Hand-over note after the visit to the picking warehouse

The customer fills orders from lidded totes, 530 x 360 x 328 mm, stacked two high on low steel racks. Staff push these racks by hand today. They want a rack-lifting warehouse robot: it goes under a rack, raises it, drives it to a picking station and sets it down. With similar sites we expect 600 a year, each sold with one new rack.

**What it must fit**
- Racks in use, which the new one must match: 660 x 700 mm, 350 high, 600 clear between the legs, 320 clear underneath.
- At least 50 mm free on each side between the legs.
- Goods lift: no more than 950 mm long with a rack aboard. A conveyor crosses the route, so nothing above 1,400 mm.
- Existing 24 V charging docks: two bars 35 mm apart, one above the other, with a signal pin midway, 103 mm above the floor.

**What it must do**
- Carry 300 kg, its centre up to 100 mm before or behind the rack's middle, with the rack's feet at least 25 mm off the floor.
- Raise or lower in 12 s at most.
- Travel at 1 m/s or more, and stop from full speed within 0.7 m.
- Climb and hold on a 5 degree ramp fully loaded, and on an 8 degree ramp with 150 kg. Cross 5 mm door sills.
- Run 9 hours on a charge.
- Robot and rack together under 100 kg, for the mezzanine floor.
- A touchscreen for a standing picker, and a stop within the picker's reach that works without software.

The halls are dry, heated and dusty. Aisles are closed to walkers; people meet the robot only at the stations.

Build cost should stay under 5,000 euros, rack included.

We assemble in house. Around us are foundries, moulders, machine shops, extruders, printers, tube and sheet metal firms, plastic formers, coaters, electronics assemblers and the usual catalogue suppliers.

---

Heights are above the floor; "behind" is the end that enters the rack first.

## What the rack and the ramps ask

Robot, rack and load are budgeted at 88 + 300 = 388 kg. The lift raises the load, the 10 kg rack and about 15 kg of deck, frame and ram: 325 x 9.81 = 3.2 kN, before friction. The 5 degree ramp pulls back with 388 x 9.81 x sin 5° = 332 N. The 8 degree ramp with 150 kg pulls with 325 N.

**1. A 50 mm stroke.** The deck must pass under 320 mm and then lift the feet by 25. Lowered it stands at 298, raised at 348. That leaves 22 mm for entry and 28 under the feet.

**2. The tall end stays outside the rack.** A flat robot wholly under the rack would be shorter, but its screen and stop would be out of reach. So a column 200 wide and 60 deep stands at the front, 33 mm ahead of the rack, and the robot reverses in. Laden length is 841 mm over the feet. A 2 mm steel channel carries the head; thin painted aluminium skins cover it.

## Grip, empty and full

**3. Three pivots and no springs.** Six wheels on a rigid base would lose the drive wheels at a ramp's foot. Sprung drive wheels fail on load range. The brakes pull 2 x 20 / 0.085 = 470 N, which at a friction of 0.5 needs 940 N on the tyres. Robot and rack weigh only 863 N, so such springs would lift them off the castors.

Instead, each rear pivot carries a rocker, with the drive wheel 124 mm ahead of it and a castor 88 behind. With the castor's trail left out, the tyre takes 88 / 212 = 42 % of that pivot's load, whatever the load is. A cross beam on a third pivot shares the front between two castors. The rockers swing 6.5 degrees, or 14 mm at the wheel, for the 8 degree ramp. Rubber buffers end the travel.

**4. Hub motors.** Between tyre and chassis wall there are 47 mm, already shared by rocker and brake. A geared motor there would run through the wall toward the lift. A bought 170 mm hub motor needs no such room. With 2 % rolling resistance, the loaded 5 degree climb takes (332 + 76) x 0.085 / 2 = 17 N m a wheel; the motor is rated at 20. Holding takes 14 N m of the 20 N m spring brake. At 135 rpm the robot does 1.2 m/s.

## Lifting 3.2 kN in a low box

**5. One screw under the rack's middle.** A scissor lift folded to 15 degrees would need 3.2 / tan 15° = 12 kN along its base. Four corner screws would need four nuts, four bearing sets and a belt around the battery, which the cost aim rules out.

One Tr20 x 4 screw at 75 rpm gives 5 mm/s, so the stroke takes 10 s. The belt passes 8.3 N m to it: 2π x 8.3 x 0.35 / 0.004 = 4.56 kN at 35 % efficiency, rated as 4.5. The lead angle is 4 degrees, below the friction angle of greased bronze on steel, so the screw holds at rest without a brake. If trials show it creeping as the robot drives, the motor needs one. A crowned button pushes the frame and passes no tilting moment to the screw.

**6. Four posts take the tilt.** A load 100 mm off centre makes 2,940 x 0.1 = 294 N m. Hardened 25 mm posts, 288 x 414 mm apart, run in oil-free bronze bushes. An emergency stop while backing puts about 200 N m on one post's seat. Under a 20 mm post with an M12 bolt the seat begins to open at 195; with 25 mm and M16, tightened to 215 N m for about 67 kN, it does so at 67 x (25² + 17²) / (8 x 25) = 306 N m. The bolts' heads are turned down to 7.5 mm to stay under the mat. The bushes are made to order, 32 mm outside, because the usual 40 would stand in the battery's way. The deck sinks by weight alone, and the screw pushes 110 mm behind the posts' middle, so a load at the back could wedge it. The front bushes are therefore 118 mm long, the rear ones 80. I estimate that the deck then sinks up to a friction of 0.19.

**7. A welded sheet core.** Two 3 mm walls on a 5 mm floor, all S355, form a box 214 mm wide inside. The lift stands on four pillars, each with a gap of 2.5 mm to a cross member, so its thrust passes into the walls without bending the floor far. A cast base would need large tooling and a new pattern for every change; laser-cut blanks need neither at 600 a year. The deck is 5 mm aluminium, which saves about 6.5 kg over steel.

## Skins, power and stopping

**8. Formed covers, moulded details.** The skirt is 450 x 740 mm. An injection tool that size is hard to recover at 600 a year, so skirt and top cover are thermoformed ABS, 3 mm thick. Both skirt halves come from one forming. Head shells, bezel and camera hood need bosses, ribs or sharp openings and are small, so they are injection moulded.

**9. Sight and supply.** A 34 mm slot between skirt and cover serves two laser scanners at opposite corners. The 24 V, 30 Ah battery allows 720 / 9 = 80 W on average. Computer, screen, scanners and cameras take 39 W of it.

**10. A stop without software.** Buttons on the head and at the rear each open two contactors in series. The motors lose power and the springs close the brakes. A brake released by hand also opens one of the contactors, which is enough to cut the drive.

**11. The rack.** Its top frame has 350 - 320 = 30 mm of depth, so it is welded from 30 mm square tube with a 1.5 mm wall.

## Making
- Laser cut, bent where needed: chassis, rockers, column, lids, lift frame, deck. The column's thin skins are not welded but screwed on.
- Turned: lead screw, nut, ram, posts, pillars, pivot axle and pin. Milled: lift beam, pivot fork, contact block.
- Sawn and welded: rack tubes.
- Bought: hub motors with brakes, castors, gear motor, belt, bearings, bushes, battery, drivers, computer, sensors, touch panel, switches.

## Assembly and service
1. Weld and coat the chassis; fit buffers, wheel driver and computer.
2. Build each rocker on the bench and slide it onto its journal. Bolt up the front castor beam.
3. Lower in the lift drive, then the strap with its boards, the contacts and the scanners.
4. Lay the base cables. Motor leads get slack to swing in slots in the walls.
5. Fit skirt halves, top plate and guides; bolt on the column and draw its cables up inside.
6. Add the top cover, head and column skins.
7. Fit the lift frame, let the posts line up the guides, then tighten them. Add the deck.
8. Slide the battery in from the right side.

The battery comes out after four door screws, two plugs and two thumb screws. The belt is reached from below. Fuses lie under the deck and front lid.

## Check against the brief
- **Racks:** entry met; the new rack's size missed, as its 50 mm feet reach 680 x 720 mm and leave 580 between them. They must shrink to 30 mm unless the customer's have the same. The robot is about 453 mm wide over door and screw heads, leaving 73 mm a side between the legs and 63 between these feet; entry height 22 mm.
- **Length and height:** met, 841 mm laden and about 1,240 mm.
- **Docks:** met in place; bars 35 mm apart about a pin contact at 103 mm. Do the docks give the 29 V that the battery needs?
- **300 kg, 100 mm off centre:** to be tested. I estimate 4.1 kN against 4.5 rated, but 4.7 on dry guides, so they need grease with the screw; above 4.5 the belt must be wider. An emergency stop while backing puts about 200 N m on one post's seat, which begins to open at about 306. The load can stand only 234 - 210 = 24 mm ahead of the rear pivots: tipping on ramps and in stops has to be worked out, and may move them back.
- **Feet clear:** 28 mm with the deck level; the lean under an off-centre load is to be tested.
- **Lift time:** met, 10 s.
- **Speed:** met, 1.2 m/s forward; it backs at 0.3.
- **Stop:** 0.6 m by calculation (470 N on 388 kg), to be tested; it needs a tyre friction of about 0.53. That leaves contactors and brakes 0.09 s to act, or the top speed must drop. Down the 5 degree ramp it is missed: 470 - 332 = 138 N take 2 m, and the 8 degree ramp with 150 kg takes 1.2 m, so speed down both must be held to 0.6 m/s.
- **Ramps:** 5 degrees to be tested, 8 degrees missed at a friction of 0.5. Torque suffices; the grip needed is about 0.39 on 5 degrees, 0.60 on 8. At a friction of 0.5 the 8 degree ramp and the stop would slip: the rear castors must stand over 124 - 88 = 36 mm further back, so that the tyres take over 0.42 x 0.60 / 0.5 = 50 % of the pivots' load. Their plates would then reach 16 mm past the skirt, so its rear end, the arches, the rear camera's place and longer rockers have to be worked out together. The rack's rear feet clear the start of an 8 degree ramp by only about 2 mm, which is to be tested too.
- **Sills:** partly missed. At 0.3 m/s the laden robot has 17 J, against an estimated 11 for the sill, which is to be tested; it cannot cross from a standstill when laden. May the customer's sills get ramp strips 60 mm long, which rise at only 4.8 degrees?
- **9 hours:** to be tested on the route; 41 W remain for contactors, brakes, driving and lifting. Safety-rated scanners will take several watts of that. Laden driving takes 76 x 1.2 = 91 W at the wheels, so it can fill well under half the shift; the customer must say how much it does, and more needs a larger battery.
- **Mass:** 88 kg by budget, though I estimate the pieces at nearer 94; to be weighed. Column skins, lids and scanner plates are aluminium, because steel ones would add about 5 kg and leave hardly 1 kg for the changes still open.
- **Screen and stop:** met; the screen is about 1,140 mm up, the stop 1,230 and within about 0.55 m of the middle of the rack's sides. The rack hides the rear button, so the head's button is the one in reach.
- **Dry, dusty halls:** the covers only overlap; dust to be tested.
- **Cost:** not costed. The single screw, formed covers and catalogue drives serve it. Two safety-rated scanners alone can take half of the 5,000 euros or more, so the aim may be missed; all pieces must be priced before release.

Guarding people at the stations is missed so far. There is no bumper, the scanners act through the computer, and they miss a strip within 60 mm of each side under the rack. Safety-rated scanners must replace these, cover that strip too and open both contactors directly; they need more than the 34 mm slot, so skirt, cover and wiring have to be worked out around them, and they add cost. The gap under the deck is open and unseen. A bellows from deck to top cover must close it, folding into 13 mm; a trial must show that the empty deck still folds it by its own weight. The aisles must stay closed to walkers.

The model that follows doesn't have the castors' new place, the safety-rated scanners or the bellows yet; all three must be in it before I release it, and so must 30 mm rack feet unless the customer's are 50.

design.py (build123d, millimetres) builds the pieces and their assembly, and ends with product, the parts list, where each made piece names the folder of its shop programs. Part 1 of 4:

FILE: design.py
"""Rack-lifting warehouse robot: two braked hub wheels on rockers, four castors, a screw lift under a deck, and a column with a touchscreen."""
import math

from build123d import *


# ---- Threads and standard screws
PITCH = {3: 0.5, 4: 0.7, 5: 0.8, 6: 1, 8: 1.25, 10: 1.5, 12: 1.75, 16: 2}
CLEAR = {3: 3.4, 4: 4.5, 5: 5.5, 6: 6.6, 8: 9}  # ISO 273, medium
CAP_HEAD = {3: (5.5, 2.5), 4: (7, 3), 5: (8.5, 4), 6: (10, 5), 8: (13, 6)}  # ISO 4762: head, key
BUTTON_HEAD = {3: (5.7, 2), 4: (7.6, 2.5), 5: (9.5, 3), 6: (10.5, 4), 8: (14, 5), 10: (17.5, 6)}  # ISO 7380: head, key
HEX_HEAD = {16: (24, 7.5)}  # ISO 4017: across flats, and the height to which the head is turned down
SUNK = 2.24  # ISO 10642: head over thread diameter
RIVET_BUSH = {4: (9.5, 3.8), 5: (11.1, 4.4), 6: (12.7, 5.1)}  # threads in thin sheet: body and its height
SPIGOT = {4: 6.7, 5: 7.9, 6: 9.5}  # a rivet bush's serrated spigot, and its drilled hole
LEAD_IN, ROOT = 0.5, 0.4  # chamfers at fits, radii at turned shoulders
DOWEL_GRIP = 0.02  # the hole of a pressed pin ISO 2338 m6 is reamed so much under its size
EDGE_BREAK = 0.3  # chamfer round both faces of the deck, the floor plate and the battery door
S355_BEND = 2  # inside radius over thickness

# ---- Skirt and top cover
BASE_W, BASE_L, BASE_R = 450, 740, 85
SKIRT_Z, CREASE_Z, LEDGE_Z = 58, 186, 204
STEP_W, STEP_R, CREASE_R = 7, 5, 3  # the wall rolls over into a narrow step, from which the shoulder rises
SHOULDER = 28  # how far the ledge lies in from the rim
SKIN, FORM_R, SKIN_HOLE, PORT_PLAY = 3, 8, 5, 1.5
FORM_DRAFT = 3  # the upright walls lean in to leave the forming tool
OPENING_W, OPENING_L, OPENING_R = 350, 640, 40
SEAM = 0.5  # each skirt half ends so far from the middle
SENSOR_X, SENSOR_Z, SENSOR_D = 13.5, 157, 14
STRIP_L, STRIP_W, STRIP_T, STRIP_STEP, CONTACT_EDGE = 66, 10, 10, 35, 0.8
PILOT_Z, PILOT_D = 103, 18
COVER_W, COVER_L, COVER_R, COVER_Z, COVER_TOP, COVER_EDGE = 426, 678, 85, 238, 278, 5
COVER_CUT = 48
COVER_SCREWS = [(sx * x, sy * y) for x, y in ((115, 318), (185, 235)) for sx in (-1, 1) for sy in (-1, 1)]
REAR_SWITCH_X, REAR_SWITCH_Z = 65, 262  # level with the top plate, and as high as a rack can pass over
PANEL_HOLE = 16.5  # the stock drill next to the 16.2 of IEC 60947-5-1
LID_T, LID_LAP = 1.2, 15  # service lids under the deck and under the belt
LID_YS, LID_FRONT_LAP = (-214, 30, 230), 5  # ends of the two lids: the front one lifts out through the lowered lift frame
LID_SCREWS = [(s * 93, y) for y in (-200, 18, 42, 215) for s in (-1, 1)]  # their heads lie in the lift frame's bays
LEDGE_SCREWS = [(sx * 184, y) for sx in (-1, 1) for y in (-40, -170)]
TAB_Y, TAB_Z, TAB_W = 236, 74, 30
DOORWAY_L, DOORWAY_H, DOOR_L, DOOR_H, DOOR_HOLES = 218, 107, 258, 121, (120, 36, (0, 70))  # for the battery, in the robot's right side
ARCH_W, ARCH_H, NOTCH_CORNER = 104, 22, 8  # the rear castors swivel through these
REAR_CAMERA_Z, REAR_PORT, WINDOW_LAP = 152, (60, 26, 5), 8

# ---- Deck and guides, drawn raised
STROKE, OVERTRAVEL = 50, 6  # the upper sensor stops the lift so far short of the collars
DECK_W, DECK_L, DECK_R, DECK_Y, DECK_TOP = 420, 620, 40, 10, 348
NOTCH_GAP, NOTCH_R = 8, 8  # round the column
MAT_T, DECK_T, FRAME_T = 2, 5, 10
MAT_INSET, MAT_HOLE = 2, 12
FRAME_Z = DECK_TOP - MAT_T - DECK_T - FRAME_T
POST_D, POST_X, POST_Y = 25, 144, 207
POST_PLAY, POST_SEAT = 0.04, 1  # the posts stand in milled seats, and run with 0.08 of play in their F7 bushes
POST_BOLT_L, POST_HOLE = 25, 17  # M16 in a hole of ISO 273, fine
POST_SPOT, POST_SPOT_DEPTH, POST_HEAD_ROOM = 35, 3, 30  # a bolt's head stands on a spot face and in a hole of the deck, under the mat
POST_FLATS, POST_FLATS_L, POST_FLATS_DOWN = 22, 12, 16  # for a spanner
GUIDE_D, GUIDE_L, GUIDE_FLANGE, GUIDE_FLANGE_T, GUIDE_PCD = 32, 80, 42, 8, 43  # oil-free bush with the mounting of LMK20L; it gets a film of grease whenever the lift's screw does
FRONT_GUIDE_L = 118  # far from the ram the bushes are of the long type, so that a deck laden at the back sinks without wedging
PAD_D, PAD_BORE, PAD_T = 32, 24.3, 8  # stretched onto its post, a pad holds it up while the lift frame is off
COLLAR_D, COLLAR_T, COLLAR_NECK, COLLAR_L = 30, 8, 27, 12
FRAME_W, FRAME_L, FRAME_Y, FRAME_RAIL, FRAME_RUNG, FRAME_BEAM = 360, 496, 12, 68, 20, 110

# ---- Column, bezel and head
COLUMN_W, COLUMN_Y, COLUMN_TOP = 200, -333, 1041
COLUMN_D, COLUMN_T, COLUMN_LIP = 60, 1.2, 28
BEZEL_W, BEZEL_H, BEZEL_R, BEZEL_Z = 130, 94, 9, 992
BEZEL_RIM, BEZEL_D, FACE_W, FACE_H, FACE_UP = 8, 28, 110, 62, 11
WINDOW_W, WINDOW_H, WINDOW_T = 94, 46, 2
HOOD_MOUTH, HOOD_THROAT, HOOD_D, HOOD_T, HOOD_LAP = (74, 40), (42, 22), 10, 1.6, 3  # the black funnel in the bezel
VOICE_L, VOICE_W, VOICE_DOWN = 62, 4, 30
HEAD_W, HEAD_H, HEAD_R, HEAD_D, HEAD_TILT = 282, 185, 22, 42, 25
HEAD_SPLIT, SHELL, DRAFT, BOSS_ROOT = 34, 2.5, 1.5, 0.8
HEAD_RIM, GLASS_T, GLASS_ROOM = 4, 2, 1
SCREEN_W, SCREEN_H = 217, 136  # 10.1 inch, 16:10
MICROPHONE_D, MICROPHONE_STEP, MICROPHONE_Y = 2.5, 35, 79
STOP_X, STOP_UP = 74, 16

# ---- Rack and totes
RACK_W, RACK_L, RACK_H, RACK_Y = 660, 700, 350, 110
TUBE, TUBE_WALL, TUBE_R = 30, 1.5, 3
BEARER_X, RAIL_Z = 175, 170
LEG_L, FOOT_PLATE_T, FOOT_D, FOOT_PAD = 270, 10, 50, 7
TOTE_W, TOTE_L, TOTE_H, TOTE_FOOT, TOTE_Y = 360, 530, 328, 10, 105

RACK_Z = DECK_TOP + TUBE / 2
LEG_X, LEG_Y = (RACK_W - TUBE) / 2, (RACK_L - TUBE) / 2
FOOT_H = RACK_H - TUBE - LEG_L - FOOT_PLATE_T

# ---- Welded chassis
FLOOR_W, FLOOR_Y, FLOOR_FRONT, FLOOR_Z, FLOOR_T = 420, 253, -228, 25, 5
EAR = 33  # arms of the floor plate that carry the skirt's tabs
FLOOR_TOP = FLOOR_Z + FLOOR_T
WALL_X, WALL_T, WALL_FLANGE = 107, 3, 30
CORE_Y, NOSE_Y, END_Y, END_Z = 225, 290, 335, 90
BRIDGE_W, BRIDGE_L, BRIDGE_Z, BRIDGE_T = 230, 72, 120, 8
NOSE_X, NOSE_Z = 58, BRIDGE_Z + BRIDGE_T  # the castors swivel and rise outside and under these
RIB_W, RIB_FOOT, RIB_FLANGE, RIB_ROOT = 156, 98, 22, 10
THIN = 2  # straps and brackets
SCAN_Z = LEDGE_Z - SKIN - THIN
SCAN_SCREW_X, SCAN_SCREW_Y, BRACE_FLANGE, BRACE_HOLES = 70, 314, 19, (15, 237)
TOP_Z, TOP_T, TOP_W, TOP_L = 260, 5, 392, 660
TOP_FACE = TOP_Z + TOP_T
FRONT_POST_Z, POST_Z = (TOP_FACE + GUIDE_FLANGE_T - length - OVERTRAVEL for length in (FRONT_GUIDE_L, GUIDE_L))
FRONT_POST_L, POST_L = (FRAME_Z + POST_SEAT - z for z in (FRONT_POST_Z, POST_Z))
POST_THREAD = 25
LIP_W, LIP_Y, SWITCH_ROOM = 210, 334, (30, 90)  # the top plate backs the cover on both sides of each rear switch
HATCH_W, HATCH_L, HATCH_R = 170, 430, 8  # with deck and front lid off, the fuses and boards lie open through it and the lift frame
HATCH_NECK_W, HATCH_NECK_YS, HATCH_NECK_R = 70, (125, 165), 25  # it narrows over the lift motor, where the plate ties the rear guides together
STIFFENER_T, STIFFENER_END = 10, -70
TOP_SCREW_X, TOP_SCREW_YS = 127, (-270, -90, 90, 270)
LANE_ZS, LANE_YS = (195, 212, 230), (-175, -123, -48, 80, 135)  # tie bridges in the walls
LOW_LANE_Z, LOW_LANE_YS, RIB_TIE_X, RIB_TIE_Z = 174, (-175, -48, 40), 22, 136
LEAD_SLOT = (70, 24, (78.5, 145.5), 59)  # a hub motor's lead swings in here: length, width, middle, slope
DUCT_X, DUCT_W, DUCT_Z = 48, 40, COVER_Z  # cable ways above the scan plane

# ---- Castors
CASTOR_X, CASTOR_D, CASTOR_W = 122, 65, 50
CASTOR_Y, CASTOR_H, CASTOR_TRAIL, CASTOR_HOLES, CASTOR_PLATE = 300, 86, 24, (40, 16), (96, 56, 8)
REAR_CASTOR_Y = 322

# ---- Wheels and suspension
# The chassis stands on three pivots, so no twist of the floor unloads a wheel: a beam shares the front one between the front castors,
# and a rocker shares each rear one between a drive wheel and a rear castor. The drive wheels stand under the rack's middle.
# The rockers' swing keeps all six wheels down at the foot and the crest of an 8 degree ramp.
WHEEL_D, WHEEL_W, WHEEL_X, RIM_D = 170, 55, 185, 136
AXLE_D, AXLE_FLATS, AXLE_Y, AXLE_Z, LASER_FIT = 20, 16, RACK_Y, WHEEL_D / 2, 0.2
BRAKE_D, BRAKE_T, HUB_PCD, HUB_THREAD = 120, 23, 56, 10
LEVER_BORE, LEVER_T, LEVER_L, LEVER_TURN = 104, 4, 95, 20
RELEASE_W, RELEASE_H, RELEASE_ANGLE = 20, 18, 118  # the switch box on the brake's rim, from which the motor's lead leaves
ROCKER_X, ROCKER_T, ROCKER_BOSS, SWING, SWAY = 130, 8, 38, 6.5, 3.5
PIVOT_Y, PIVOT_Z, BARREL_D, BARREL_L, BARREL_SPIGOT = 234, 55, 35, 36, 30
PIVOT_X = ROCKER_X + (BARREL_L - ROCKER_T) / 2
PIN_D, PIN_L, PIN_PLAY = 20, 67, 0.03  # f7, as are the pivot axle's journals
CLIP_D, CLIP_W, CLIP_T = 19, 1.3, 1.2  # DIN 471
BUSH_D, BUSH_L, BUSH_FLANGE, BUSH_RIM = 23, 11.5, 1.5, 30
FORK_GAP, FORK_CHEEK, FORK_L, FORK_BASE, CHEEK_L, FORK_HOLES = BARREL_L + 2 * BUSH_FLANGE + 0.4, 10, 66, 12, 38, (20, 25)
FORK_W, FORK_H, FORK_DROP = FORK_GAP + 2 * FORK_CHEEK, 58, 41
SWAY_Y, SWAY_Z = (BARREL_L - ROCKER_T) / 2 - CASTOR_Y, BRIDGE_Z - FORK_DROP
PIVOT_D, PIVOT_END, PIVOT_THREAD, WASHER_T = 25, PIVOT_X + FORK_GAP / 2, 20, 2.5
BULKHEAD_Y, BULKHEAD_Z = PIVOT_Y - PIVOT_D / 2 - THIN, 90  # the rear bulkhead lies against the pivot axle, and is stitched to it
DOWEL_D, DOWEL_L, DOWEL_HOLE = 6, 16, 6.1
CLIP_Z = FORK_W / 2 + 0.15
BUFFER, BUFFER_YS, SWAY_BUFFER = 20, (36, 42), (88, -283)  # under and over a rocker's nose; over a front castor's pad
LUG_Z, LUG_L, LUG_W = 138, 32, 24

# ---- Lift drive
SCREW_Y, SCREW_D, SCREW_LEAD, SCREW_TOP = RACK_Y, 20, 4, 215  # Tr20 x 4, ISO 2904, under the rack's middle; lithium EP2 grease with MoS2
THREAD_H, THREAD_ROOT, THREAD_ANGLE = 2.25, 1.4, 30  # groove of screw and nut: 0.14 of backlash
THREAD_CHAMFER = 2.5  # at both ends of both threads, past the root, so that no turn ends in a feather edge
BELT_CENTRES, BELT_W, BELT_PITCH, SMALL_TEETH, LARGE_TEETH = 73.3, 15, 5, 20, 40  # HTD 300-5M
MOTOR_Y = SCREW_Y + BELT_CENTRES
PULLEY_TOP, PULLEY_L, PULLEY_HUB, PULLEY_BORE = 58, 26, 7, 12
PULLEY_PLAY, RELIEF_D, RELIEF_W = 0.02, 13.4, 2
KEY_W, KEY_L, KEY_DEPTH, KEY_Z = 4, 20, 2.5, 46.5  # DIN 6885
PILLAR_D, PILLAR_L, PILLAR_HOLES = 18, 34, (31, 86)
BEAM_Z, BEAM_W, BEAM_L, BEAM_T, BEAM_SHIFT, WELL_FLOOR = FLOOR_TOP + PILLAR_L, 80, 192, 28, 12, 10  # its ends stand by a cross rib and the rear bulkhead
BEARING_BORE, BEARING_D, BEARING_W, BEARING_LIP = 15, 35, 11, 29  # 7202
BEAM_TOP, BEAM_THREADS = BEAM_Z + BEAM_T, {4: 10, 6: 14}
BEARING_Z = BEAM_TOP - 2 * BEARING_W
SPACER_D, SPACER_BORE, SPACER_T = 21, 15.1, BEARING_Z - BEAM_Z  # it brings the lock nut out below the beam
CAP_D, CAP_T, CAP_PCD, CAP_NECK, CAP_BORE, CAP_RECESS = 62, 4, 47, 33, 22, 1
MOTOR_D, MOTOR_L, MOTOR_PILOT, MOTOR_PCD, LIFT_DRIVER_H, BELT_TAKE_UP = 60, 122, 40, 52, 26, 2
MOTOR_SEAT, MOTOR_W, LIFT_PORT_Z = MOTOR_PILOT + 0.2, 57, 11
NUT_Z, NUT_L, NUT_D, NUT_FLANGE, NUT_PLAY = 170, 40, 30, 10, 0.06
NUT_OVERRUN = 3  # once the deck has landed, the nut runs on so far to a rubber stop of its own
CAP_L = NUT_Z - STROKE - NUT_OVERRUN - PAD_T - BEAM_TOP
RAM_D, RAM_BORE, RAM_PCD, RAM_SEAT, RAM_THREAD = 56, 24, 43, 31, 13
THRUST_D, THRUST_T, THRUST_L, THRUST_CROWN, THRUST_PLAY = 32, 3, 8, 300, 0.1
RAM_L = FRAME_Z - THRUST_T - NUT_Z - NUT_FLANGE
DOG_D, DOG_L, DOG_X, DOG_HOLE, DOG_DEPTH = 8, 70, 21, 9, 60  # two loose pins keep the ram from turning, over more than the stroke
LIMIT_D, LIMIT_L, LIMIT_GAP, LIMIT_NUT = 8, 30, 1.2, (13, 4)
LIMIT_X = POST_X - COLLAR_D / 2 - LIMIT_GAP
LIMIT_EARLY, LIMIT_SLOT = 4, 6  # the lower sensor switches so far before the deck lands; each is set in a slot
LIMIT_ZS = (FRONT_POST_Z - COLLAR_L - STROKE + LIMIT_EARLY, FRONT_POST_Z - COLLAR_L + COLLAR_T)  # a sensor switches as the rim of a stop collar reaches its axis
BELT_HATCH_W, BELT_HATCH_L, BELT_HATCH_Y, BELT_LID_L, BELT_LID_HOLES = 84, 142, SCREW_Y + 34, 158, (49, 50)
BELT_NECK_W, BELT_NECK_L = 36, 22  # the hatch narrows between the rear pillars

# ---- Battery, boards and sensors
BATTERY_W, BATTERY_L, BATTERY_H, BATTERY_Y, BATTERY_PLAY, BATTERY_PORT_Z = 160, 210, 130, -85, 1, 95
RIB_Y = BATTERY_L / 2 + 2.5  # from the pack's middle, as are the strap's sizes
STRAP_L, STRAP_H, STRAP_SIDE, STRAP_HOLES = 254, 134, 24, (68, 121)
STRAP_PAD, STRAP_PAD_SIZE, STRAP_PAD_Y = 6, (16, 130, 5), 40  # foam, squeezed by a third
KEEPER_L, KEEPER_H, KEEPER_FOOT, KEEPER_HOLES = 110, 30, 36, (22, 40)  # the angle that shuts the pack in
LEAD_NOTCH_L, LEAD_NOTCH_Z = 46, 194  # the battery's lead passes the wall here
BOARD_Z, BOARD_T, BOARD_R, BOARD_HOLE = FLOOR_TOP + STRAP_H + 10, 1.6, 3, 3.2
POWER_W, POWER_L, POWER_Y, POWER_HOLES = 160, 176, -62, [(s * 70, y) for y in (-81, 10, 81) for s in (-1, 1)]
MOTION_W, MOTION_L, MOTION_Y, MOTION_HOLES = 110, 56, -182, [(s * 50, y) for y in (-23, 23) for s in (-1, 1)]
UNIT_Y, UNIT_Z, UNIT_L, UNIT_H, UNIT_HOLES = 149, 82, 136, 96, (56, 34)  # wheel driver and computer
DRIVER_T, COMPUTER_T, PORT_EDGE = 32, 46, 17
SCANNER_AT, SCANNER_W, SCANNER_H, SCANNER_HOLE = (-137, -282), 56, 36, 22  # at opposite corners, each sees along an end and a side
BLOCK_W, BLOCK_H, BLOCK_T, BLOCK_Z, BLOCK_HOLES, BLOCK_HOLES_Z, STRIP_SCREW = 110, 98, 25, 121, (46, 27), 132, 22
SENSOR_THREAD, SENSOR_L, CONTACT_THREAD, BLOCK_SINK = 12, 32, 6.2, 11
SLEEVE_D, SLEEVE_HOLE = 6, 6.1  # brass sleeves carry the current and the screws' squeeze through the block

# ---- Inside the column and head
SPINE_Y, SPINE_D, SPINE_TOP = -326, 49, 1036
SPINE_PLAY = 0.5  # on each side, for two coats of powder and the press brake's tolerance; the skins' lips lie on the heads of rivet nuts
SKIN_NUT_D, SKIN_NUT_HEAD, SKIN_NUT_L = 5.1, 6.5, 7
SPINE_W, SPINE_Z = COLUMN_W - 2 * (COLUMN_T + SPINE_PLAY), TOP_FACE + TOP_T
FOOT_SCREW_X, FOOT_SCREW_YS = 82, (-302, -279, -256)
SKIN_SCREW_ZS, SKIN_SCREW_YS, SPINE_TIE_ZS = (330, 660, 990), (-312, -294), range(300, 901, 120)
NECK_W, NECK_T, NECK_Z, NECK_LEG = 184, 4, 928, 100
NECK_SCREWS = [(x, z) for x in (-82, 82) for z in (940, 1024)]
MOUNT_X, MOUNT_YS = 50, (-50, 20)
HEAD_RIB_T, HEAD_RIB_H, HEAD_RIB_END, HEAD_RIB_STEP, HEAD_RIB_DRAFT = 1.7, 20, 8, 9.2, 0.6
HEAD_SCREWS = [(x, y) for x in (-124, 124) for y in (-68, 68)]
PORT_W, PORT_H, PORT_Y, MOUNT_H = 72, 34, -32, 9
WELL_D, WELL_BORE, WELL_H = 11, 7, 26
LCD_W, LCD_H, LCD_T, PANEL_BOARD_Z = 229, 149, 5, 28
CAMERA_TILT, CAMERA_KNEE, CAMERA_UP, CAMERA_SCREW, CAMERA_T = 15, 982, 23, 22.5, 11
CAMERA_BRACKET_SCREWS = [(x, 958) for x in (-31, 31)]
SPEAKER_WAY = 13  # a plain hole in the spine for the speaker's leads
BEZEL_SCREWS = [(x, -19) for x in (-55, 55)]
BEZEL_BOSS_D, BEZEL_PILOT_D, BEZEL_PILOT_L = 5.6, 2.2, 10  # the pilots for ST2.9 tapping screws open to 2.4 at the mouth

# Sockets of bought units: plug, place along the face, mouth width and height, depth
PLUGS = {"SB50": (36, 16.5, 15), "ferrule": (20, 8, 12), "MR60": (18, 7, 8), "JST VH 2": (8.4, 9, 7), "JST XH 3": (10.3, 6.2, 5), "JST XH 4": (12.8, 6.2, 5), "JST XH 8": (22.8, 6.2, 5),
         "JST PH 2": (6.3, 5, 4.5), "JST PH 4": (10.3, 5, 4.5), "RJ45": (11.9, 6.9, 13), "USB-A": (12.5, 5.1, 12), "USB-C": (8.4, 2.6, 6.5)}  # IEC 60603-7, USB 3
DRIVER_PORTS = {"right sensors": ("JST XH 8", -44), "right phases": ("MR60", -26), "supply": ("ferrule", 0), "left phases": ("MR60", 28), "left sensors": ("JST XH 8", 44), "CAN": ("JST XH 3", 58)}
COMPUTER_PORTS = {"supply": ("JST VH 2", -46), "motion": ("JST XH 3", -31), "front scanner": ("JST PH 4", -18), "camera": ("USB-A", 2), "LAN": ("RJ45", 22),
                  "rear camera": ("USB-A", 42), "rear scanner": ("JST PH 4", 58)}
BATTERY_PORTS = {"power": ("SB50", 78), "CAN": ("JST XH 3", -68)}
LIFT_PORTS = {"supply": ("JST VH 2", -12), "CAN": ("JST XH 3", 12)}
PANEL_PORTS = {"LAN": ("RJ45", -22), "supply": ("JST VH 2", -4), "speaker": ("JST PH 2", 9)}

UP = (Align.CENTER, Align.CENTER, Align.MIN)
DOWN = (Align.CENTER, Align.CENTER, Align.MAX)
SIDES = (-1, 1)


def tan(angle):
    return math.tan(math.radians(angle))


def sin(angle):
    return math.sin(math.radians(angle))


def cos(angle):
    return math.cos(math.radians(angle))


def four(x, y, about=(0, 0)):
    """The corners of a rectangular pattern."""
    return [(about[0] + sx * x, about[1] + sy * y) for sy in SIDES for sx in SIDES]


def circle_of(pcd, start=45, about=(0, 0)):
    """Four places on a pitch circle."""
    return [(about[0] + pcd / 2 * cos(start + 90 * k), about[1] + pcd / 2 * sin(start + 90 * k)) for k in range(4)]


def rounded(w, h, r, at=(0, 0)):
    with BuildSketch(mode=Mode.PRIVATE) as sketch:
        with Locations(at):
            RectangleRounded(w, h, r)
    return sketch.sketch


def dots(places, d):
    with BuildSketch(mode=Mode.PRIVATE) as sketch:
        with Locations(*places):
            Circle(d / 2)
    return sketch.sketch


def slot(length, width, at=(0, 0), turn=0):
    with BuildSketch(mode=Mode.PRIVATE) as sketch:
        with Locations(at):
            SlotOverall(length, width, rotation=turn)
    return sketch.sketch


def outline(*corners):
    """A closed outline through corners (x, y) or (x, y, radius)."""
    points = [c[:2] for c in corners]
    clockwise = sum(a[0] * b[1] - a[1] * b[0] for a, b in zip(points, points[1:] + points[:1])) < 0
    with BuildSketch(mode=Mode.PRIVATE) as sketch:
        Polygon(*(points[::-1] if clockwise else points), align=None)
        for x, y, radius in (c for c in corners if len(c) == 3):
            fillet(sketch.vertices().sort_by_distance((x, y, 0))[0], radius)
    return sketch.sketch


def symmetric(*half):
    """An outline from its right half."""
    return outline(*half, *[(-c[0], *c[1:]) for c in reversed(half)])


def bent(path, t, radius=1):
    """The section of a bent sheet: it lies left of the path, and its inside radii are so many thicknesses."""
    points, inside, outside = [Vector(*p) for p in path], (radius * t,), (radius * t + t,)
    lefts = [Vector(0, 0, 1).cross(b - a).normalized() for a, b in zip(points, points[1:])]
    near, far = [], []
    for point, a, b in zip(points, lefts[:1] + lefts, lefts + lefts[-1:]):
        across, turn = point + (a + b) * (t / (1 + a.dot(b))), a.cross(b).Z
        radii = ((), ()) if abs(turn) < 1e-9 else (outside, inside) if turn > 0 else (inside, outside)
        near.append((point.X, point.Y, *radii[0]))
        far.append((across.X, across.Y, *radii[1]))
    return outline(*near, *reversed(far))


def holes(places, d, plane=Plane.XY, reach=12):
    """Holes through the wall that lies at this plane."""
    extrude(plane * dots(places, d), amount=reach, both=True, mode=Mode.SUBTRACT)


def blind(places, d, plane, depth):
    """Blind holes into the face that lies at this plane."""
    extrude(plane * dots(places, d), amount=-depth, mode=Mode.SUBTRACT)


def cut(sketch, plane=Plane.XY, reach=12):
    """A cut-out through the wall that lies at this plane."""
    extrude(plane * sketch, amount=reach, both=True, mode=Mode.SUBTRACT)


def turned(*corners, mode=Mode.ADD):
    """A body of revolution about z, from corners (radius, z)."""
    revolve(Plane.XZ * outline(*corners), axis=Axis.Z, mode=mode)


def tub(w, l, r, rows, blend=0):
    """A solid on a rounded rectangle, through rows (z, inset) or (z, inset, radius); the edges above the first row are blended."""
    with BuildPart(mode=Mode.PRIVATE) as body:
        side = [(r - inset, z, blend) if blend and k and not own else (r - inset, z, *own) for k, (z, inset, *own) in enumerate(rows)]
        profile = outline((0, rows[0][0]), *side, (0, rows[-1][0]))
        x, y = w / 2 - r, l / 2 - r
        with Locations((0, 0, (rows[0][0] + rows[-1][0]) / 2)):
            Box(2 * x, 2 * y, abs(rows[-1][0] - rows[0][0]))
        for k, (corner, run) in enumerate((((x, y), y), ((-x, y), x), ((-x, -y), y), ((x, -y), x))):
            face = Location((*corner, 0), (0, 0, 90 * k)) * (Plane.XZ * profile)
            revolve(face, axis=Axis((*corner, 0), (0, 0, 1)), revolution_arc=90)
            extrude(face, amount=2 * run, dir=(sin(90 * k), -cos(90 * k), 0))
    return body.part


def pegs(places, d, z0, z1, draft=1, mode=Mode.ADD):
    """Moulded bosses or core pins that taper from z0 to their diameter d at z1."""
    root = d / 2 + abs(z1 - z0) * tan(draft)
    with Locations(*[(x, y, min(z0, z1)) for x, y in places]):
        Cone(*((root, d / 2) if z1 > z0 else (d / 2, root)), abs(z1 - z0), align=UP, mode=mode)


def level(z):
    return Plane.XY.offset(z)


def under(z):
    """A face that looks down; its y runs backward."""
    return Plane((0, 0, z), (1, 0, 0), (0, 0, -1))


def on(frame, places, z=0, flip=False):
    """Places on a frame, for parts that stand on it or, flipped, hang under it."""
    return [frame * Location((x, y, z), (180 * flip, 0, 0)) for x, y in places]


# ---------------------------------------------------------------- frames and patterns that several pieces share
WORLD = Location()
ENDS = [WORLD, Rot(0, 0, 180)]  # front and rear, or right and left
SIDEWAYS = Plane.YZ.location
HEAD = Location((0, COLUMN_Y, COLUMN_TOP), (90 - HEAD_TILT, 0, 0)) * Pos(0, HEAD_H / 2)
BEZEL = Location((0, COLUMN_Y, BEZEL_Z), (90, 0, 0))
WEB = Location((0, SPINE_Y, 0), (90, 0, 0))
CAMERA_SEAT = Rot(90 + CAMERA_TILT, 0, 0) * Pos(0, CAMERA_UP)
CAMERA = Pos(0, SPINE_Y, CAMERA_KNEE) * CAMERA_SEAT
DOCK = Location((0, -END_Y, 0), (90, 0, 0))
STOP_SEAT = Location((STOP_X, HEAD_H / 2 - (HEAD_SPLIT - STOP_UP) * tan(DRAFT), STOP_UP), (-90 - DRAFT, 0, 0))
REAR_PANEL = Location((0, COVER_L / 2 - (REAR_SWITCH_Z - COVER_Z) * tan(FORM_DRAFT), REAR_SWITCH_Z - COVER_Z), (FORM_DRAFT - 90, 0, 0))
TAB_SEATS = [Location((s * (BASE_W / 2 - (TAB_Z - SKIRT_Z) * tan(FORM_DRAFT)), -TAB_Y, TAB_Z - SKIRT_Z), (0, s * (90 - FORM_DRAFT), 0)) for s in SIDES]
SKIRTS = [Pos(0, 0, SKIRT_Z) * end for end in ENDS]
DOOR = Plane((-BASE_W / 2, BATTERY_Y, SKIRT_Z), (0, -1, 0), (-cos(FORM_DRAFT), 0, sin(FORM_DRAFT))).location
DOOR_SEATS = [on(DOOR, four(*DOOR_HOLES)[k::2]) for k in (1, 0)]  # in the front and the rear skirt
TAIL = Plane((0, END_Y, REAR_CAMERA_Z), (-1, 0, 0), (0, 1, 0)).location
CAMERA_SCREWS = [(s * CAMERA_SCREW, 0) for s in SIDES]
POSTS = four(POST_X, POST_Y)
FRONT_POSTS, REAR_POSTS = POSTS[:2], POSTS[2:]
CASTORS = [(s * CASTOR_X, y) for y in (-CASTOR_Y, REAR_CASTOR_Y) for s in SIDES]
GUIDE_SCREWS = [p for post in POSTS for p in circle_of(GUIDE_PCD, about=post)]
TOP_SCREWS = [(s * TOP_SCREW_X, y) for s in SIDES for y in TOP_SCREW_YS]
FORK = Plane((0, SWAY_Y, BRIDGE_Z), (0, 1, 0), (0, 0, -1)).location
FORK_DOWELS = [(0, s * FORK_HOLES[1]) for s in SIDES]
FLOOR_BUFFERS, LUG_BUFFERS = ([(s * ROCKER_X, y) for s in SIDES] for y in BUFFER_YS)
BRIDGE_BUFFERS = [(s * SWAY_BUFFER[0], SWAY_BUFFER[1]) for s in SIDES]
BEAM_FEET = four(*PILLAR_HOLES, (0, BEAM_SHIFT))
PILLARS = [(x, SCREW_Y + y) for x, y in BEAM_FEET]
MOTOR_SCREWS = circle_of(MOTOR_PCD, 0)  # a key passes between and beside the belt's runs
DOGS = [(s * DOG_X, 0) for s in SIDES]
DECK_SCREWS = [(s * POST_X, y) for s in SIDES for y in (-165, 40, 245)]
STRAP_SCREWS = four(*STRAP_HOLES, (0, BATTERY_Y))
KEEPER_X = -BATTERY_W / 2 - BATTERY_PLAY
KEEPER_SCREWS = [(KEEPER_X - KEEPER_HOLES[0], BATTERY_Y + s * KEEPER_HOLES[1]) for s in SIDES]
SENSORS = [(s * SENSOR_X, SENSOR_Z) for s in SIDES]
STRIPS = [(0, PILOT_Z + s * STRIP_STEP / 2) for s in SIDES]
CONTACT_SCREWS = [*four(STRIP_SCREW, STRIP_STEP / 2, (0, PILOT_Z)), (0, PILOT_Z)]
BLOCK_SCREWS = four(*BLOCK_HOLES, (0, BLOCK_HOLES_Z))
UNIT_SCREWS = four(*UNIT_HOLES, (UNIT_Y, UNIT_Z))
CASTOR_SCREWS = [p for castor in CASTORS for p in four(*CASTOR_HOLES, castor)]
PLATE_SCREWS = [(s * SCAN_SCREW_X, -SCAN_SCREW_Y) for s in SIDES]
BELT_LID_SCREWS = four(*BELT_LID_HOLES, (0, BELT_HATCH_Y))
FOOT_SCREWS = [(s * FOOT_SCREW_X, y) for s in SIDES for y in FOOT_SCREW_YS]
HEAD_MOUNTS = [(s * MOUNT_X, y) for s in SIDES for y in MOUNT_YS]


# ---------------------------------------------------------------- outer forms
def skirt_form(inset=0, below=0):
    """The whole skirt as a solid, or the room inside it."""
    step, crease = CREASE_Z - SKIRT_Z - inset, (CREASE_Z - SKIRT_Z) * tan(FORM_DRAFT) + STEP_W
    mitre = inset * math.tan(math.atan2(LEDGE_Z - CREASE_Z, SHOULDER - crease) / 2)
    rows = [(-below, inset - below * tan(FORM_DRAFT)), (step, inset + step * tan(FORM_DRAFT), STEP_R - inset), (step, crease + mitre, CREASE_R + inset),
            (LEDGE_Z - SKIRT_Z - inset, SHOULDER + mitre)]
    return tub(BASE_W, BASE_L, BASE_R, rows, FORM_R - inset)


def cover_form(inset=0, below=0):
    high = COVER_TOP - COVER_Z - inset
    return tub(COVER_W, COVER_L, COVER_R, [(-below, inset - below * tan(FORM_DRAFT)), (high, inset + high * tan(FORM_DRAFT))], COVER_EDGE - inset)


def head_back_form(inset=0, past=0):
    rows = [(HEAD_SPLIT + past, inset - past * tan(DRAFT)), (inset, inset + (HEAD_SPLIT - inset) * tan(DRAFT))]
    return tub(HEAD_W, HEAD_H, HEAD_R, rows, 2 * SHELL - inset)


def bezel_form(inset=0, past=0):
    lean, knee = BEZEL_RIM * tan(2), BEZEL_RIM - 0.4 * inset
    with BuildPart(mode=Mode.PRIVATE) as form:
        loft([Plane.XY.offset(-past) * rounded(BEZEL_W - 2 * inset, BEZEL_H - 2 * inset, BEZEL_R - inset),
              Plane.XY.offset(knee) * rounded(BEZEL_W - 2 * (inset + lean), BEZEL_H - 2 * (inset + lean), BEZEL_R - inset - lean),
              Plane.XY.offset(BEZEL_D - inset) * rounded(FACE_W - 1.3 * inset, FACE_H - 1.2 * inset, BEZEL_R - inset - lean, (0, FACE_UP - 0.25 * inset))], ruled=True)
        fillet(form.edges().group_by(Axis.Z)[-1], 3 - 0.8 * inset)
        if inset:  # inside, the rim runs into the slopes without a notch
            fillet(form.edges().filter_by_position(Axis.Z, knee - 0.01, knee + 0.01), SHELL)
    return form.part


def head_frame_form(inset=0, past=0):
    rows = [(HEAD_SPLIT - past, inset - past * tan(DRAFT)), (HEAD_D, inset + (HEAD_D - HEAD_SPLIT) * tan(DRAFT))]
    return tub(HEAD_W, HEAD_H, HEAD_R, rows, 2)


# ---------------------------------------------------------------- covers
def doorway(rear=None, front=None):
    """Seen from outside, with its origin on the skirt's edge at the seam; one end may be brought nearer, for the cut in one half."""
    rear, front = rear or -BATTERY_Y - DOORWAY_L / 2, front or -BATTERY_Y + DOORWAY_L / 2
    return rounded(front - rear, DOORWAY_H + NOTCH_CORNER + 1, NOTCH_CORNER, ((front + rear) / 2, (DOORWAY_H - NOTCH_CORNER - 1) / 2))


def arches():
    return [rounded(ARCH_W, 2 * ARCH_H, NOTCH_CORNER, (s * CASTOR_X, SKIRT_Z)) for s in SIDES]


def skirt_half(docking):
    half = 0 if docking else 1
    own, end = SKIRTS[half].inverse(), Plane((0, -BASE_L / 2, -SKIRT_Z), (1, 0, 0), (0, -1, 0))
    with BuildPart() as skirt:
        add(skirt_form())
        add(skirt_form(SKIN, 1), mode=Mode.SUBTRACT)
        split(bisect_by=Plane.XZ.offset(SEAM), keep=Keep.TOP)
        cut(rounded(OPENING_W, OPENING_L, OPENING_R), level(LEDGE_Z - SKIRT_Z))
        holes(LEDGE_SCREWS, SKIN_HOLE, level(LEDGE_Z - SKIRT_Z))
        for seat in TAB_SEATS:
            holes([(0, 0)], SKIN_HOLE, Plane(seat))
        cut(doorway(), Plane(own * Plane((-BASE_W / 2, 0, SKIRT_Z), (0, -1, 0), (-1, 0, 0)).location))
        for seat in DOOR_SEATS[half]:
            holes([(0, 0)], SKIN_NUT_D, Plane(own * seat))
        if docking:
            holes(SENSORS, SENSOR_D + PORT_PLAY, end)
            holes([(0, PILOT_Z)], PILOT_D + PORT_PLAY, end)
            with BuildSketch(end):
                with Locations(*STRIPS):
                    SlotOverall(STRIP_L + PORT_PLAY, STRIP_W + PORT_PLAY)
            extrude(amount=-12, mode=Mode.SUBTRACT)
        else:
            cut(rounded(*REAR_PORT, (0, REAR_CAMERA_Z)), end)
            for arch in arches():
                cut(arch, end, 15)
    return skirt.part


def make_front_skirt():
    return skirt_half(docking=True)


def make_rear_skirt():
    return skirt_half(docking=False)


def make_battery_door():
    """Its origin is the middle of its lower edge; it also ties the skirt's halves together."""
    with BuildPart() as door:
        extrude(rounded(DOOR_L, DOOR_H, NOTCH_CORNER, (0, DOOR_H / 2)), amount=LID_T)
        holes(four(*DOOR_HOLES), CLEAR[3])
    return door.part


def cover_cutouts():
    hatch = symmetric((HATCH_W / 2, LID_YS[0] + LID_FRONT_LAP, HATCH_R), (HATCH_W / 2, HATCH_L / 2, HATCH_R))
    spine = rounded(SPINE_W + 2.4, SPINE_D + 8, 5.5, (0, SPINE_Y + SPINE_D / 2 - 1))
    return [*[("a post", rounded(COVER_CUT, COVER_CUT, 5.5, post)) for post in POSTS], ("the hatch", hatch), ("the spine", spine)]


def make_top_cover():
    top = level(COVER_TOP - COVER_Z)
    with BuildPart() as cover:
        add(cover_form())
        add(cover_form(SKIN, 1), mode=Mode.SUBTRACT)
        for _, shape in cover_cutouts():
            cut(shape, top)
        holes(COVER_SCREWS + LID_SCREWS, SKIN_HOLE, top)
        holes([(s * REAR_SWITCH_X, 0) for s in SIDES], PANEL_HOLE, Plane(REAR_PANEL))
    return cover.part


def service_lid(front, rear):
    with BuildPart() as lid:
        extrude(rounded(HATCH_W + 2 * LID_LAP, rear - front, 5, (0, (front + rear) / 2)), amount=LID_T)
        holes([(0, SCREW_Y)], RAM_D + 4)
        holes(LID_SCREWS, CLEAR[4])
    return lid.part


def make_front_lid():
    return service_lid(LID_YS[0], LID_YS[1] - SEAM)


def make_rear_lid():
    return service_lid(LID_YS[1] + SEAM, LID_YS[2])


def make_belt_lid():
    with BuildPart() as lid:
        extrude(rounded(BELT_HATCH_W + 2 * LID_LAP, BELT_LID_L, 20), amount=LID_T)
        holes(four(*BELT_LID_HOLES), CLEAR[4])
        holes([(x, y - BELT_HATCH_Y) for x, y in PILLARS], BUTTON_HEAD[6][0] + 2)
    return lid.part


# ---------------------------------------------------------------- chassis
def make_floor_plate():
    edge, wheel, rocker = FLOOR_W / 2, WHEEL_X - WHEEL_W / 2 - 4.5, ROCKER_X - ROCKER_T
    front, brake, rear = AXLE_Y - WHEEL_D / 2, AXLE_Y - BRAKE_D / 2 + 5, FLOOR_Y - EAR
    bay = [(edge, front), (wheel, front, 8), (wheel, brake, 8), (rocker, brake, 8), (rocker, rear, 15), (edge, rear)]  # wheel and brake drop into it
    hatch, neck = BELT_HATCH_Y - BELT_HATCH_L / 2, BELT_HATCH_Y + BELT_HATCH_L / 2 - BELT_NECK_L
    with BuildPart() as plate:
        extrude(symmetric((edge - EAR, FLOOR_FRONT, 12), (edge - EAR, -FLOOR_Y, 3), (edge, -FLOOR_Y, 3), (edge, FLOOR_Y, 3)), amount=FLOOR_T)
        for s in SIDES:
            cut(outline(*[(s * x, *rest) for x, *rest in bay]))
        # the right side stays whole, as the battery's slide
        cut(outline((edge, FLOOR_FRONT + EAR), (rocker, FLOOR_FRONT + EAR, 15), (rocker, front - 5, 15), (wheel, front - 5, 8), (wheel, brake), (edge, brake)))
        holes(FLOOR_BUFFERS + PILLARS, CLEAR[6])
        holes(KEEPER_SCREWS, 5)
        # the belt is tightened and changed from below
        cut(symmetric((BELT_HATCH_W / 2, hatch, 15), (BELT_HATCH_W / 2, neck, 10), (BELT_NECK_W / 2, neck, 8), (BELT_NECK_W / 2, neck + BELT_NECK_L, 10)))
        holes(BELT_LID_SCREWS, 4)
    return plate.part


WALL_FACE = Plane((0, 0, -FLOOR_TOP), (0, 1, 0), (1, 0, 0))


def make_left_side_wall():
    high, foot, heel = TOP_Z - FLOOR_TOP, FLOOR_FRONT + WALL_T, FLOOR_Y - WALL_T
    lower = [(-END_Y, NOSE_Z), (foot, NOSE_Z, 20), (foot, FLOOR_TOP), (heel, FLOOR_TOP), (heel, BULKHEAD_Z + 5, 10), (END_Y, NOSE_Z - WALL_T)]
    upper = [(END_Y, SCAN_Z, 3), (CORE_Y, SCAN_Z, 8), (CORE_Y, COVER_Z + 2, 6), (NOSE_Y, COVER_Z + 2, 3), (NOSE_Y, TOP_Z)]
    ties = [(y, z) for y in LANE_YS for z in LANE_ZS] + [(y, LOW_LANE_Z) for y in LOW_LANE_YS]
    with BuildPart() as wall:
        extrude(Plane.XZ * bent([(WALL_T, 0), (WALL_T, high - WALL_T), (WALL_FLANGE, high - WALL_T)], WALL_T, S355_BEND), amount=END_Y, both=True)
        extrude(WALL_FACE * outline(*lower, *upper, *[(-y, *rest) for y, *rest in reversed(upper)]), amount=WALL_FLANGE, mode=Mode.INTERSECT)
        holes([(TOP_SCREW_X - WALL_X, y) for y in TOP_SCREW_YS], SPIGOT[6], level(high))
        holes([(PIVOT_Y, PIVOT_Z)], PIVOT_D + LASER_FIT, WALL_FACE)
        cut(slot(*LEAD_SLOT), WALL_FACE)
        for s in SIDES:
            cut(rounded(GUIDE_FLANGE - 2, GUIDE_FLANGE, 3, (POST_X - WALL_X, s * POST_Y)), level(high))  # clears a guide and its screws
            cut(slot(40, 24, (s * SCANNER_AT[1], LOW_LANE_Z)), WALL_FACE)  # for a scanner's cable
        holes(UNIT_SCREWS, CLEAR[4], WALL_FACE)
        holes([(y, z + s * 4.5) for y, z in ties for s in SIDES], 4.5, WALL_FACE)
    return wall.part


def make_right_side_wall():
    """The battery slides out through it, between the cross ribs."""
    front, rear, top = BATTERY_Y - RIB_Y, BATTERY_Y + RIB_Y, FLOOR_TOP + BATTERY_H + 2 * BATTERY_PLAY
    with BuildPart() as wall:
        mirror(make_left_side_wall(), about=Plane.YZ)
        cut(outline((front, FLOOR_Z), (rear, FLOOR_Z), (rear, LEAD_NOTCH_Z, 12), (rear - LEAD_NOTCH_L, LEAD_NOTCH_Z, 12), (rear - LEAD_NOTCH_L, top, 12), (front, top, 8)), WALL_FACE)
        for z in LIMIT_ZS:
            cut(slot(CLEAR[LIMIT_D] + LIMIT_SLOT, CLEAR[LIMIT_D], (-POST_Y, z), 90), WALL_FACE)
    return wall.part


def make_castor_bridge():
    """The walls' noses stand on it, and the fork of the front castors' beam hangs under its middle."""
    fork = Plane(Pos(0, SWAY_Y, BRIDGE_Z).inverse() * FORK)
    with BuildPart() as bridge:
        extrude(rounded(BRIDGE_W, BRIDGE_L, 4), amount=BRIDGE_T)
        holes(four(*FORK_HOLES), CLEAR[6], fork)
        holes(FORK_DOWELS, DOWEL_HOLE, fork)
        holes([(x, y - SWAY_Y) for x, y in BRIDGE_BUFFERS], CLEAR[6])
    return bridge.part


def make_rear_bulkhead():
    """It stiffens the floor behind the lift, and keeps the rear castors' dirt out; its origin is at the front of its foot."""
    run, knee, high = END_Y - WALL_T - 1 - BULKHEAD_Y, BULKHEAD_Z - FLOOR_TOP, NOSE_Z + WALL_T - FLOOR_TOP
    with BuildPart() as bulkhead:
        extrude(Plane.YZ * bent([(run, high), (0, knee), (0, 0)], THIN, S355_BEND), amount=WALL_X, both=True)
        extrude(Plane.XZ * symmetric((WALL_X - 5, 0), (WALL_X, 5), (WALL_X, high)), amount=-run - THIN, mode=Mode.INTERSECT)
    return bulkhead.part


def make_buffer_lug():
    """Its origin is on the wall's outer face."""
    with BuildPart() as lug:
        extrude(outline((0, -LUG_W / 2), (LUG_L, -LUG_W / 2, 10), (LUG_L, LUG_W / 2, 10), (0, LUG_W / 2)), amount=FLOOR_T)
        holes([(ROCKER_X - WALL_X - WALL_T, 0)], CLEAR[6])
    return lug.part


def make_cross_rib():
    """One stands at each end of the battery: it ties the walls, clear of their welds, and its flange carries the strap."""
    with BuildPart() as rib:
        extrude(Plane.YZ * bent([(RIB_FLANGE, STRAP_H), (0, STRAP_H), (0, 0)], THIN, S355_BEND), amount=WALL_X, both=True)
        extrude(Plane.XZ * symmetric((WALL_X - 5, 0), (WALL_X, 5), (WALL_X, RIB_FOOT), (RIB_W / 2, RIB_FOOT, RIB_ROOT), (RIB_W / 2, STRAP_H)), amount=-RIB_FLANGE, mode=Mode.INTERSECT)
        holes([(x, y - RIB_Y) for x, y in four(*STRAP_HOLES)], SPIGOT[5], level(STRAP_H))
        holes(four(RIB_TIE_X, 4.5, (0, RIB_TIE_Z - FLOOR_TOP)), 4.5, Plane.XZ)
    return rib.part


def end_angle(low):
    """It closes the walls' ends from this height up, and its flange carries a scanner plate."""
    high = SCAN_Z - low
    with BuildPart(mode=Mode.PRIVATE) as plate:
        extrude(Plane.YZ * bent([(WALL_FLANGE, high), (0, high), (0, 0)], WALL_T, S355_BEND), amount=WALL_X, both=True)
        holes(PLATE_SCREWS, SPIGOT[4], Plane((0, END_Y, high)))
    return plate.part


def make_end_plate():
    face = Plane((0, 0, -END_Z), (1, 0, 0), (0, -1, 0))
    with BuildPart() as plate:
        add(end_angle(END_Z))
        cut(rounded(70, 164, 8, (0, END_Z)), face)
        for s in SIDES:
            cut(rounded(2 * (WALL_X - NOSE_X), 2 * (NOSE_Z - END_Z), 8, (s * WALL_X, END_Z)), face)
        holes(BLOCK_SCREWS, SPIGOT[5], face)
    return plate.part


def make_tail_plate():
    """It carries the rear camera."""
    face = Plane((0, 0, REAR_CAMERA_Z - NOSE_Z), (1, 0, 0), (0, -1, 0))
    with BuildPart() as plate:
        add(end_angle(NOSE_Z))
        holes(CAMERA_SCREWS, CLEAR[3], face)
        cut(rounded(20, 12, 3), face)
    return plate.part


def make_skirt_tab():
    """Its origin is the heel of the bend; the upright leans in as the skirt does."""
    high = TAB_Z - FLOOR_TOP
    with BuildPart() as tab:
        extrude(Plane.XZ * bent([(-40, 0), (0, 0), (-(high + 10) * tan(FORM_DRAFT), high + 10)], WALL_T, S355_BEND), amount=TAB_W / 2, both=True)
        holes([(0, 0)], SPIGOT[4], Plane(Location((-high * tan(FORM_DRAFT), 0, high - SKIN * sin(FORM_DRAFT)), (0, 90 - FORM_DRAFT, 0))))
    return tab.part

def make_scanner_plate():
    """The front one: it closes the skirt's opening, and its upright closes the end of the core and braces the top plate by a tongue."""
    tab_y, high = -CORE_Y - 1, TOP_Z - SCAN_Z
    with BuildPart() as plate:
        extrude(symmetric((192, -END_Y, 55), (192, -SEAM, 3), (WALL_X + WALL_T + 1, -SEAM, 3), (WALL_X + WALL_T + 1, tab_y - 8, 2)), amount=THIN)
        extrude(Plane.YZ * bent([(tab_y - 10, 0), (tab_y, 0), (tab_y, high), (tab_y - BRACE_FLANGE, high)], THIN), amount=WALL_X - 2, both=True)
        for s in SIDES:  # cables and stiffeners pass beside the tongue
            cut(rounded(WALL_X, 2 * (TOP_Z - DUCT_Z), 6, (s * (DUCT_X + (WALL_X - DUCT_W) / 2), high)), Plane.XZ.offset(-tab_y), BRACE_FLANGE)
        holes(four(*BRACE_HOLES), SPIGOT[5], level(high))
        holes(FRONT_POSTS, GUIDE_D + 4)
        holes(LEDGE_SCREWS, SPIGOT[4])
        holes(PLATE_SCREWS, CLEAR[4])
        holes(four(SCANNER_HOLE, SCANNER_HOLE, SCANNER_AT), CLEAR[3])
        holes([SCANNER_AT], 24)
    return plate.part


def make_top_plate():
    with BuildPart() as plate:
        extrude(rounded(TOP_W, TOP_L, 70), amount=TOP_T)
        extrude(symmetric((LIP_W / 2, 0), (LIP_W / 2, LIP_Y, 3)), amount=TOP_T)
        cut(symmetric((HATCH_W / 2, -HATCH_L / 2, HATCH_R), (HATCH_W / 2, HATCH_NECK_YS[0], HATCH_NECK_R),
                      (HATCH_NECK_W / 2, HATCH_NECK_YS[1], HATCH_NECK_R), (HATCH_NECK_W / 2, HATCH_L / 2, HATCH_R)))
        for s in SIDES:
            cut(rounded(112, 320, 20, (s * TOP_W / 2, 0)))
            cut(rounded(SWITCH_ROOM[0], 2 * SWITCH_ROOM[1], 10, (s * REAR_SWITCH_X, LIP_Y)))
        cut(rounded(DUCT_W, 58, 8, (-DUCT_X, SPINE_Y + 33)))
        holes(POSTS, GUIDE_D + 1)  # the guides float until the lift frame has lined them up
        holes(TOP_SCREWS, CLEAR[6])
        holes(four(*BRACE_HOLES), CLEAR[5])
        holes(GUIDE_SCREWS, 5)
        holes(COVER_SCREWS + LID_SCREWS, 4)
        holes(FOOT_SCREWS, CLEAR[8])
    return plate.part


def make_stiffener():
    """Welded under the top plate, it carries the column over the scanner's slot; the column's screws lie on its y axis."""
    edge, wall, hatch = 12, WALL_X - 1 - FOOT_SCREW_X, HATCH_W / 2 - FOOT_SCREW_X
    with BuildPart() as bar:
        extrude(outline((-edge, SPINE_Y, 5), (wall, SPINE_Y, 5), (wall, STIFFENER_END, 5), (hatch, STIFFENER_END, 5), (hatch, 5 - HATCH_L / 2, 10), (-edge, -CORE_Y - 5, 10)), amount=STIFFENER_T / 2, both=True)
        holes([(0, y) for y in FOOT_SCREW_YS], 8)
        holes([(x - FOOT_SCREW_X, y) for x, y in LID_SCREWS], CLEAR[4])
    return bar.part


# ---------------------------------------------------------------- suspension
def landing(y, z, turn):
    """The ends of the rocker's edge that lies flat on the buffer's face at y, z, at the end of its swing."""
    x, z = y - PIVOT_Y, z - PIVOT_Z
    return [(u * cos(turn) - z * sin(turn), u * sin(turn) + z * cos(turn)) for u in (x - BUFFER / 2 - 1, x + BUFFER / 2 + 2)]


def tenon(x, y):
    """It stands in a castor pad, whose top is at y."""
    extrude(rounded(ROCKER_T, 2 * ROCKER_T - 4, 1, (x, y)), amount=ROCKER_T / 2, both=True)


def make_rocker():
    """The pivot is the z axis; x runs rearward to the castor, and y upward."""
    x, y, castor, pad = AXLE_Y - PIVOT_Y, AXLE_Z - PIVOT_Z, REAR_CASTOR_Y - PIVOT_Y, CASTOR_H + ROCKER_T - PIVOT_Z
    lower, upper, butt = landing(BUFFER_YS[0], FLOOR_TOP + BUFFER, -SWING), landing(BUFFER_YS[1], LUG_Z - BUFFER, SWING), castor - CASTOR_PLATE[1] / 2
    with BuildPart() as rocker:
        extrude(outline((*lower[0], 3), lower[1], (x - 20, y - ROCKER_BOSS, 30), (14, -24.5, 23), (butt - 18, pad - ROCKER_T, 10), (butt, pad - ROCKER_T), (butt, pad), (castor + 24, pad),
                        (castor + 24, pad + 10, 5), (butt, pad + 30, 40), (-25, 56, 100), (x - 16, y + ROCKER_BOSS, 30), upper[1], (*upper[0], 3)), amount=ROCKER_T / 2, both=True)
        tenon(castor, pad)
        Hole(BARREL_SPIGOT / 2)
        with BuildSketch():  # pilot and flats of the hub motor's axle
            with Locations((x, y)):
                Circle((AXLE_D + LASER_FIT) / 2)
                Rectangle(2 * AXLE_D, AXLE_FLATS + LASER_FIT, mode=Mode.INTERSECT)
        extrude(amount=ROCKER_T, both=True, mode=Mode.SUBTRACT)
        holes(circle_of(HUB_PCD, about=(x, y)), CLEAR[8])
    return rocker.part


def make_castor_beam():
    """It carries the front castors; the pivot is the z axis, and y runs upward."""
    pad, butt, end = CASTOR_H + ROCKER_T - SWAY_Z, CASTOR_X - CASTOR_PLATE[0] / 2, CASTOR_X + 28
    with BuildPart() as beam:
        extrude(symmetric((34, -26, 30), (butt, pad - ROCKER_T), (butt, pad), (end, pad), (end, pad + 8, 5), (butt, pad + 19, 60), (FORK_L / 2 + 4, FORK_DROP - FORK_BASE - 3, 20)), amount=ROCKER_T / 2, both=True)
        for s in SIDES:
            tenon(s * ROCKER_X, pad)
        Hole(BARREL_SPIGOT / 2)
    return beam.part


def make_pivot_axle():
    """Welded through both walls; a rocker swings on each journal."""
    r, journal, shoulder = PIVOT_D / 2, (PIN_D - PIN_PLAY) / 2, PIVOT_END - FORK_GAP
    half = [(r, shoulder), (journal, shoulder, ROOT), (journal, PIVOT_END - LEAD_IN), (journal - LEAD_IN, PIVOT_END), (0, PIVOT_END)]
    with BuildPart() as axle:
        turned(*half, *[(c[0], -c[1], *c[2:]) for c in reversed(half)])
        for face in (level(PIVOT_END), under(-PIVOT_END)):
            blind([(0, 0)], 10, face, PIVOT_THREAD)
    return axle.part


def make_rocker_barrel():
    """Welded into a rocker or the castor beam, whose far face is at z = 0, and reamed afterwards."""
    r, spigot, bore = BARREL_D / 2, (BARREL_SPIGOT - LASER_FIT) / 2, BUSH_D / 2
    with BuildPart() as barrel:
        turned((bore + BUSH_FLANGE, 0), (spigot - LEAD_IN, 0), (spigot, LEAD_IN), (spigot, ROCKER_T), (r, ROCKER_T), (r, BARREL_L), (bore + BUSH_FLANGE, BARREL_L), (bore, BARREL_L - BUSH_FLANGE), (bore, BUSH_FLANGE))
    return barrel.part


def make_castor_pad():
    """The tenon and shoulder of a rocker or the castor beam place it for welding."""
    with BuildPart() as pad:
        extrude(rounded(*CASTOR_PLATE), amount=ROCKER_T)
        with Locations((ROCKER_X - CASTOR_X, 0)):
            Box(ROCKER_T + 2 * LASER_FIT, ROCKER_T + 2 * LASER_FIT, ROCKER_T, align=UP, mode=Mode.SUBTRACT)
        holes(four(*CASTOR_HOLES), 6)
    return pad.part


def make_pivot_fork():
    with BuildPart() as fork:
        Box(FORK_W, CHEEK_L, FORK_H, align=UP)
        Box(FORK_GAP, CHEEK_L, FORK_H, align=UP, mode=Mode.SUBTRACT)
        chamfer(fork.edges().filter_by(Axis.Y).group_by(Axis.Z)[-1].sort_by(Axis.X)[1:3], 2 * LEAD_IN)
        extrude(rounded(FORK_W, FORK_L, 5), amount=FORK_BASE)
        holes([(0, FORK_DROP)], PIN_D, Plane.YZ, FORK_W)
        chamfer(fork.edges().filter_by(lambda e: e.is_closed).sort_by(Axis.X)[-1], LEAD_IN)
        holes(four(*FORK_HOLES), 6, reach=FORK_BASE)
        holes(FORK_DOWELS, DOWEL_D - DOWEL_GRIP, reach=FORK_BASE)
    return fork.part


def make_pivot_pin():
    r, end, groove = (PIN_D - PIN_PLAY) / 2, PIN_L / 2, CLIP_Z
    half = [(r, groove), (CLIP_D / 2, groove), (CLIP_D / 2, groove + CLIP_W), (r, groove + CLIP_W), (r, end - LEAD_IN), (r - LEAD_IN, end), (0, end)]
    with BuildPart() as pin:
        turned(*half, *[(x, -z) for x, z in reversed(half)])
    return pin.part


# ---------------------------------------------------------------- lift
def beam_outline():
    return rounded(BEAM_W, BEAM_L, 8, (0, BEAM_SHIFT))


def take_up(place, width):
    """A slot in which the motor moves to tighten the belt."""
    return slot(width + BELT_TAKE_UP, width, place, 90)


def motor_well():
    return take_up((0, BELT_CENTRES), MOTOR_D + 2)


def motor_slots():
    """The screws before and behind the shaft share one slot."""
    return [slot(MOTOR_PCD + BELT_TAKE_UP + CLEAR[5], CLEAR[5], (0, BELT_CENTRES), 90), *[take_up((s * MOTOR_PCD / 2, BELT_CENTRES), CLEAR[5]) for s in SIDES]]


def make_lift_beam():
    """The lead screw is the z axis; the motor stands in a well behind it."""
    with BuildPart() as beam:
        extrude(beam_outline(), amount=BEAM_T)
        seat = BEARING_Z - BEAM_Z
        turned((0, 0), (BEARING_LIP / 2, 0), (BEARING_LIP / 2, seat), (BEARING_D / 2, seat), (BEARING_D / 2, BEAM_T - LEAD_IN), (BEARING_D / 2 + LEAD_IN, BEAM_T), (0, BEAM_T), mode=Mode.SUBTRACT)
        cut(motor_well(), level(BEAM_T), BEAM_T - WELL_FLOOR)
        for shape in (take_up((0, BELT_CENTRES), MOTOR_SEAT), *motor_slots()):
            cut(shape)
        holes(BEAM_FEET, 6, reach=BEAM_THREADS[6])
        blind(circle_of(CAP_PCD), 4, level(BEAM_T), BEAM_THREADS[4])
    return beam.part
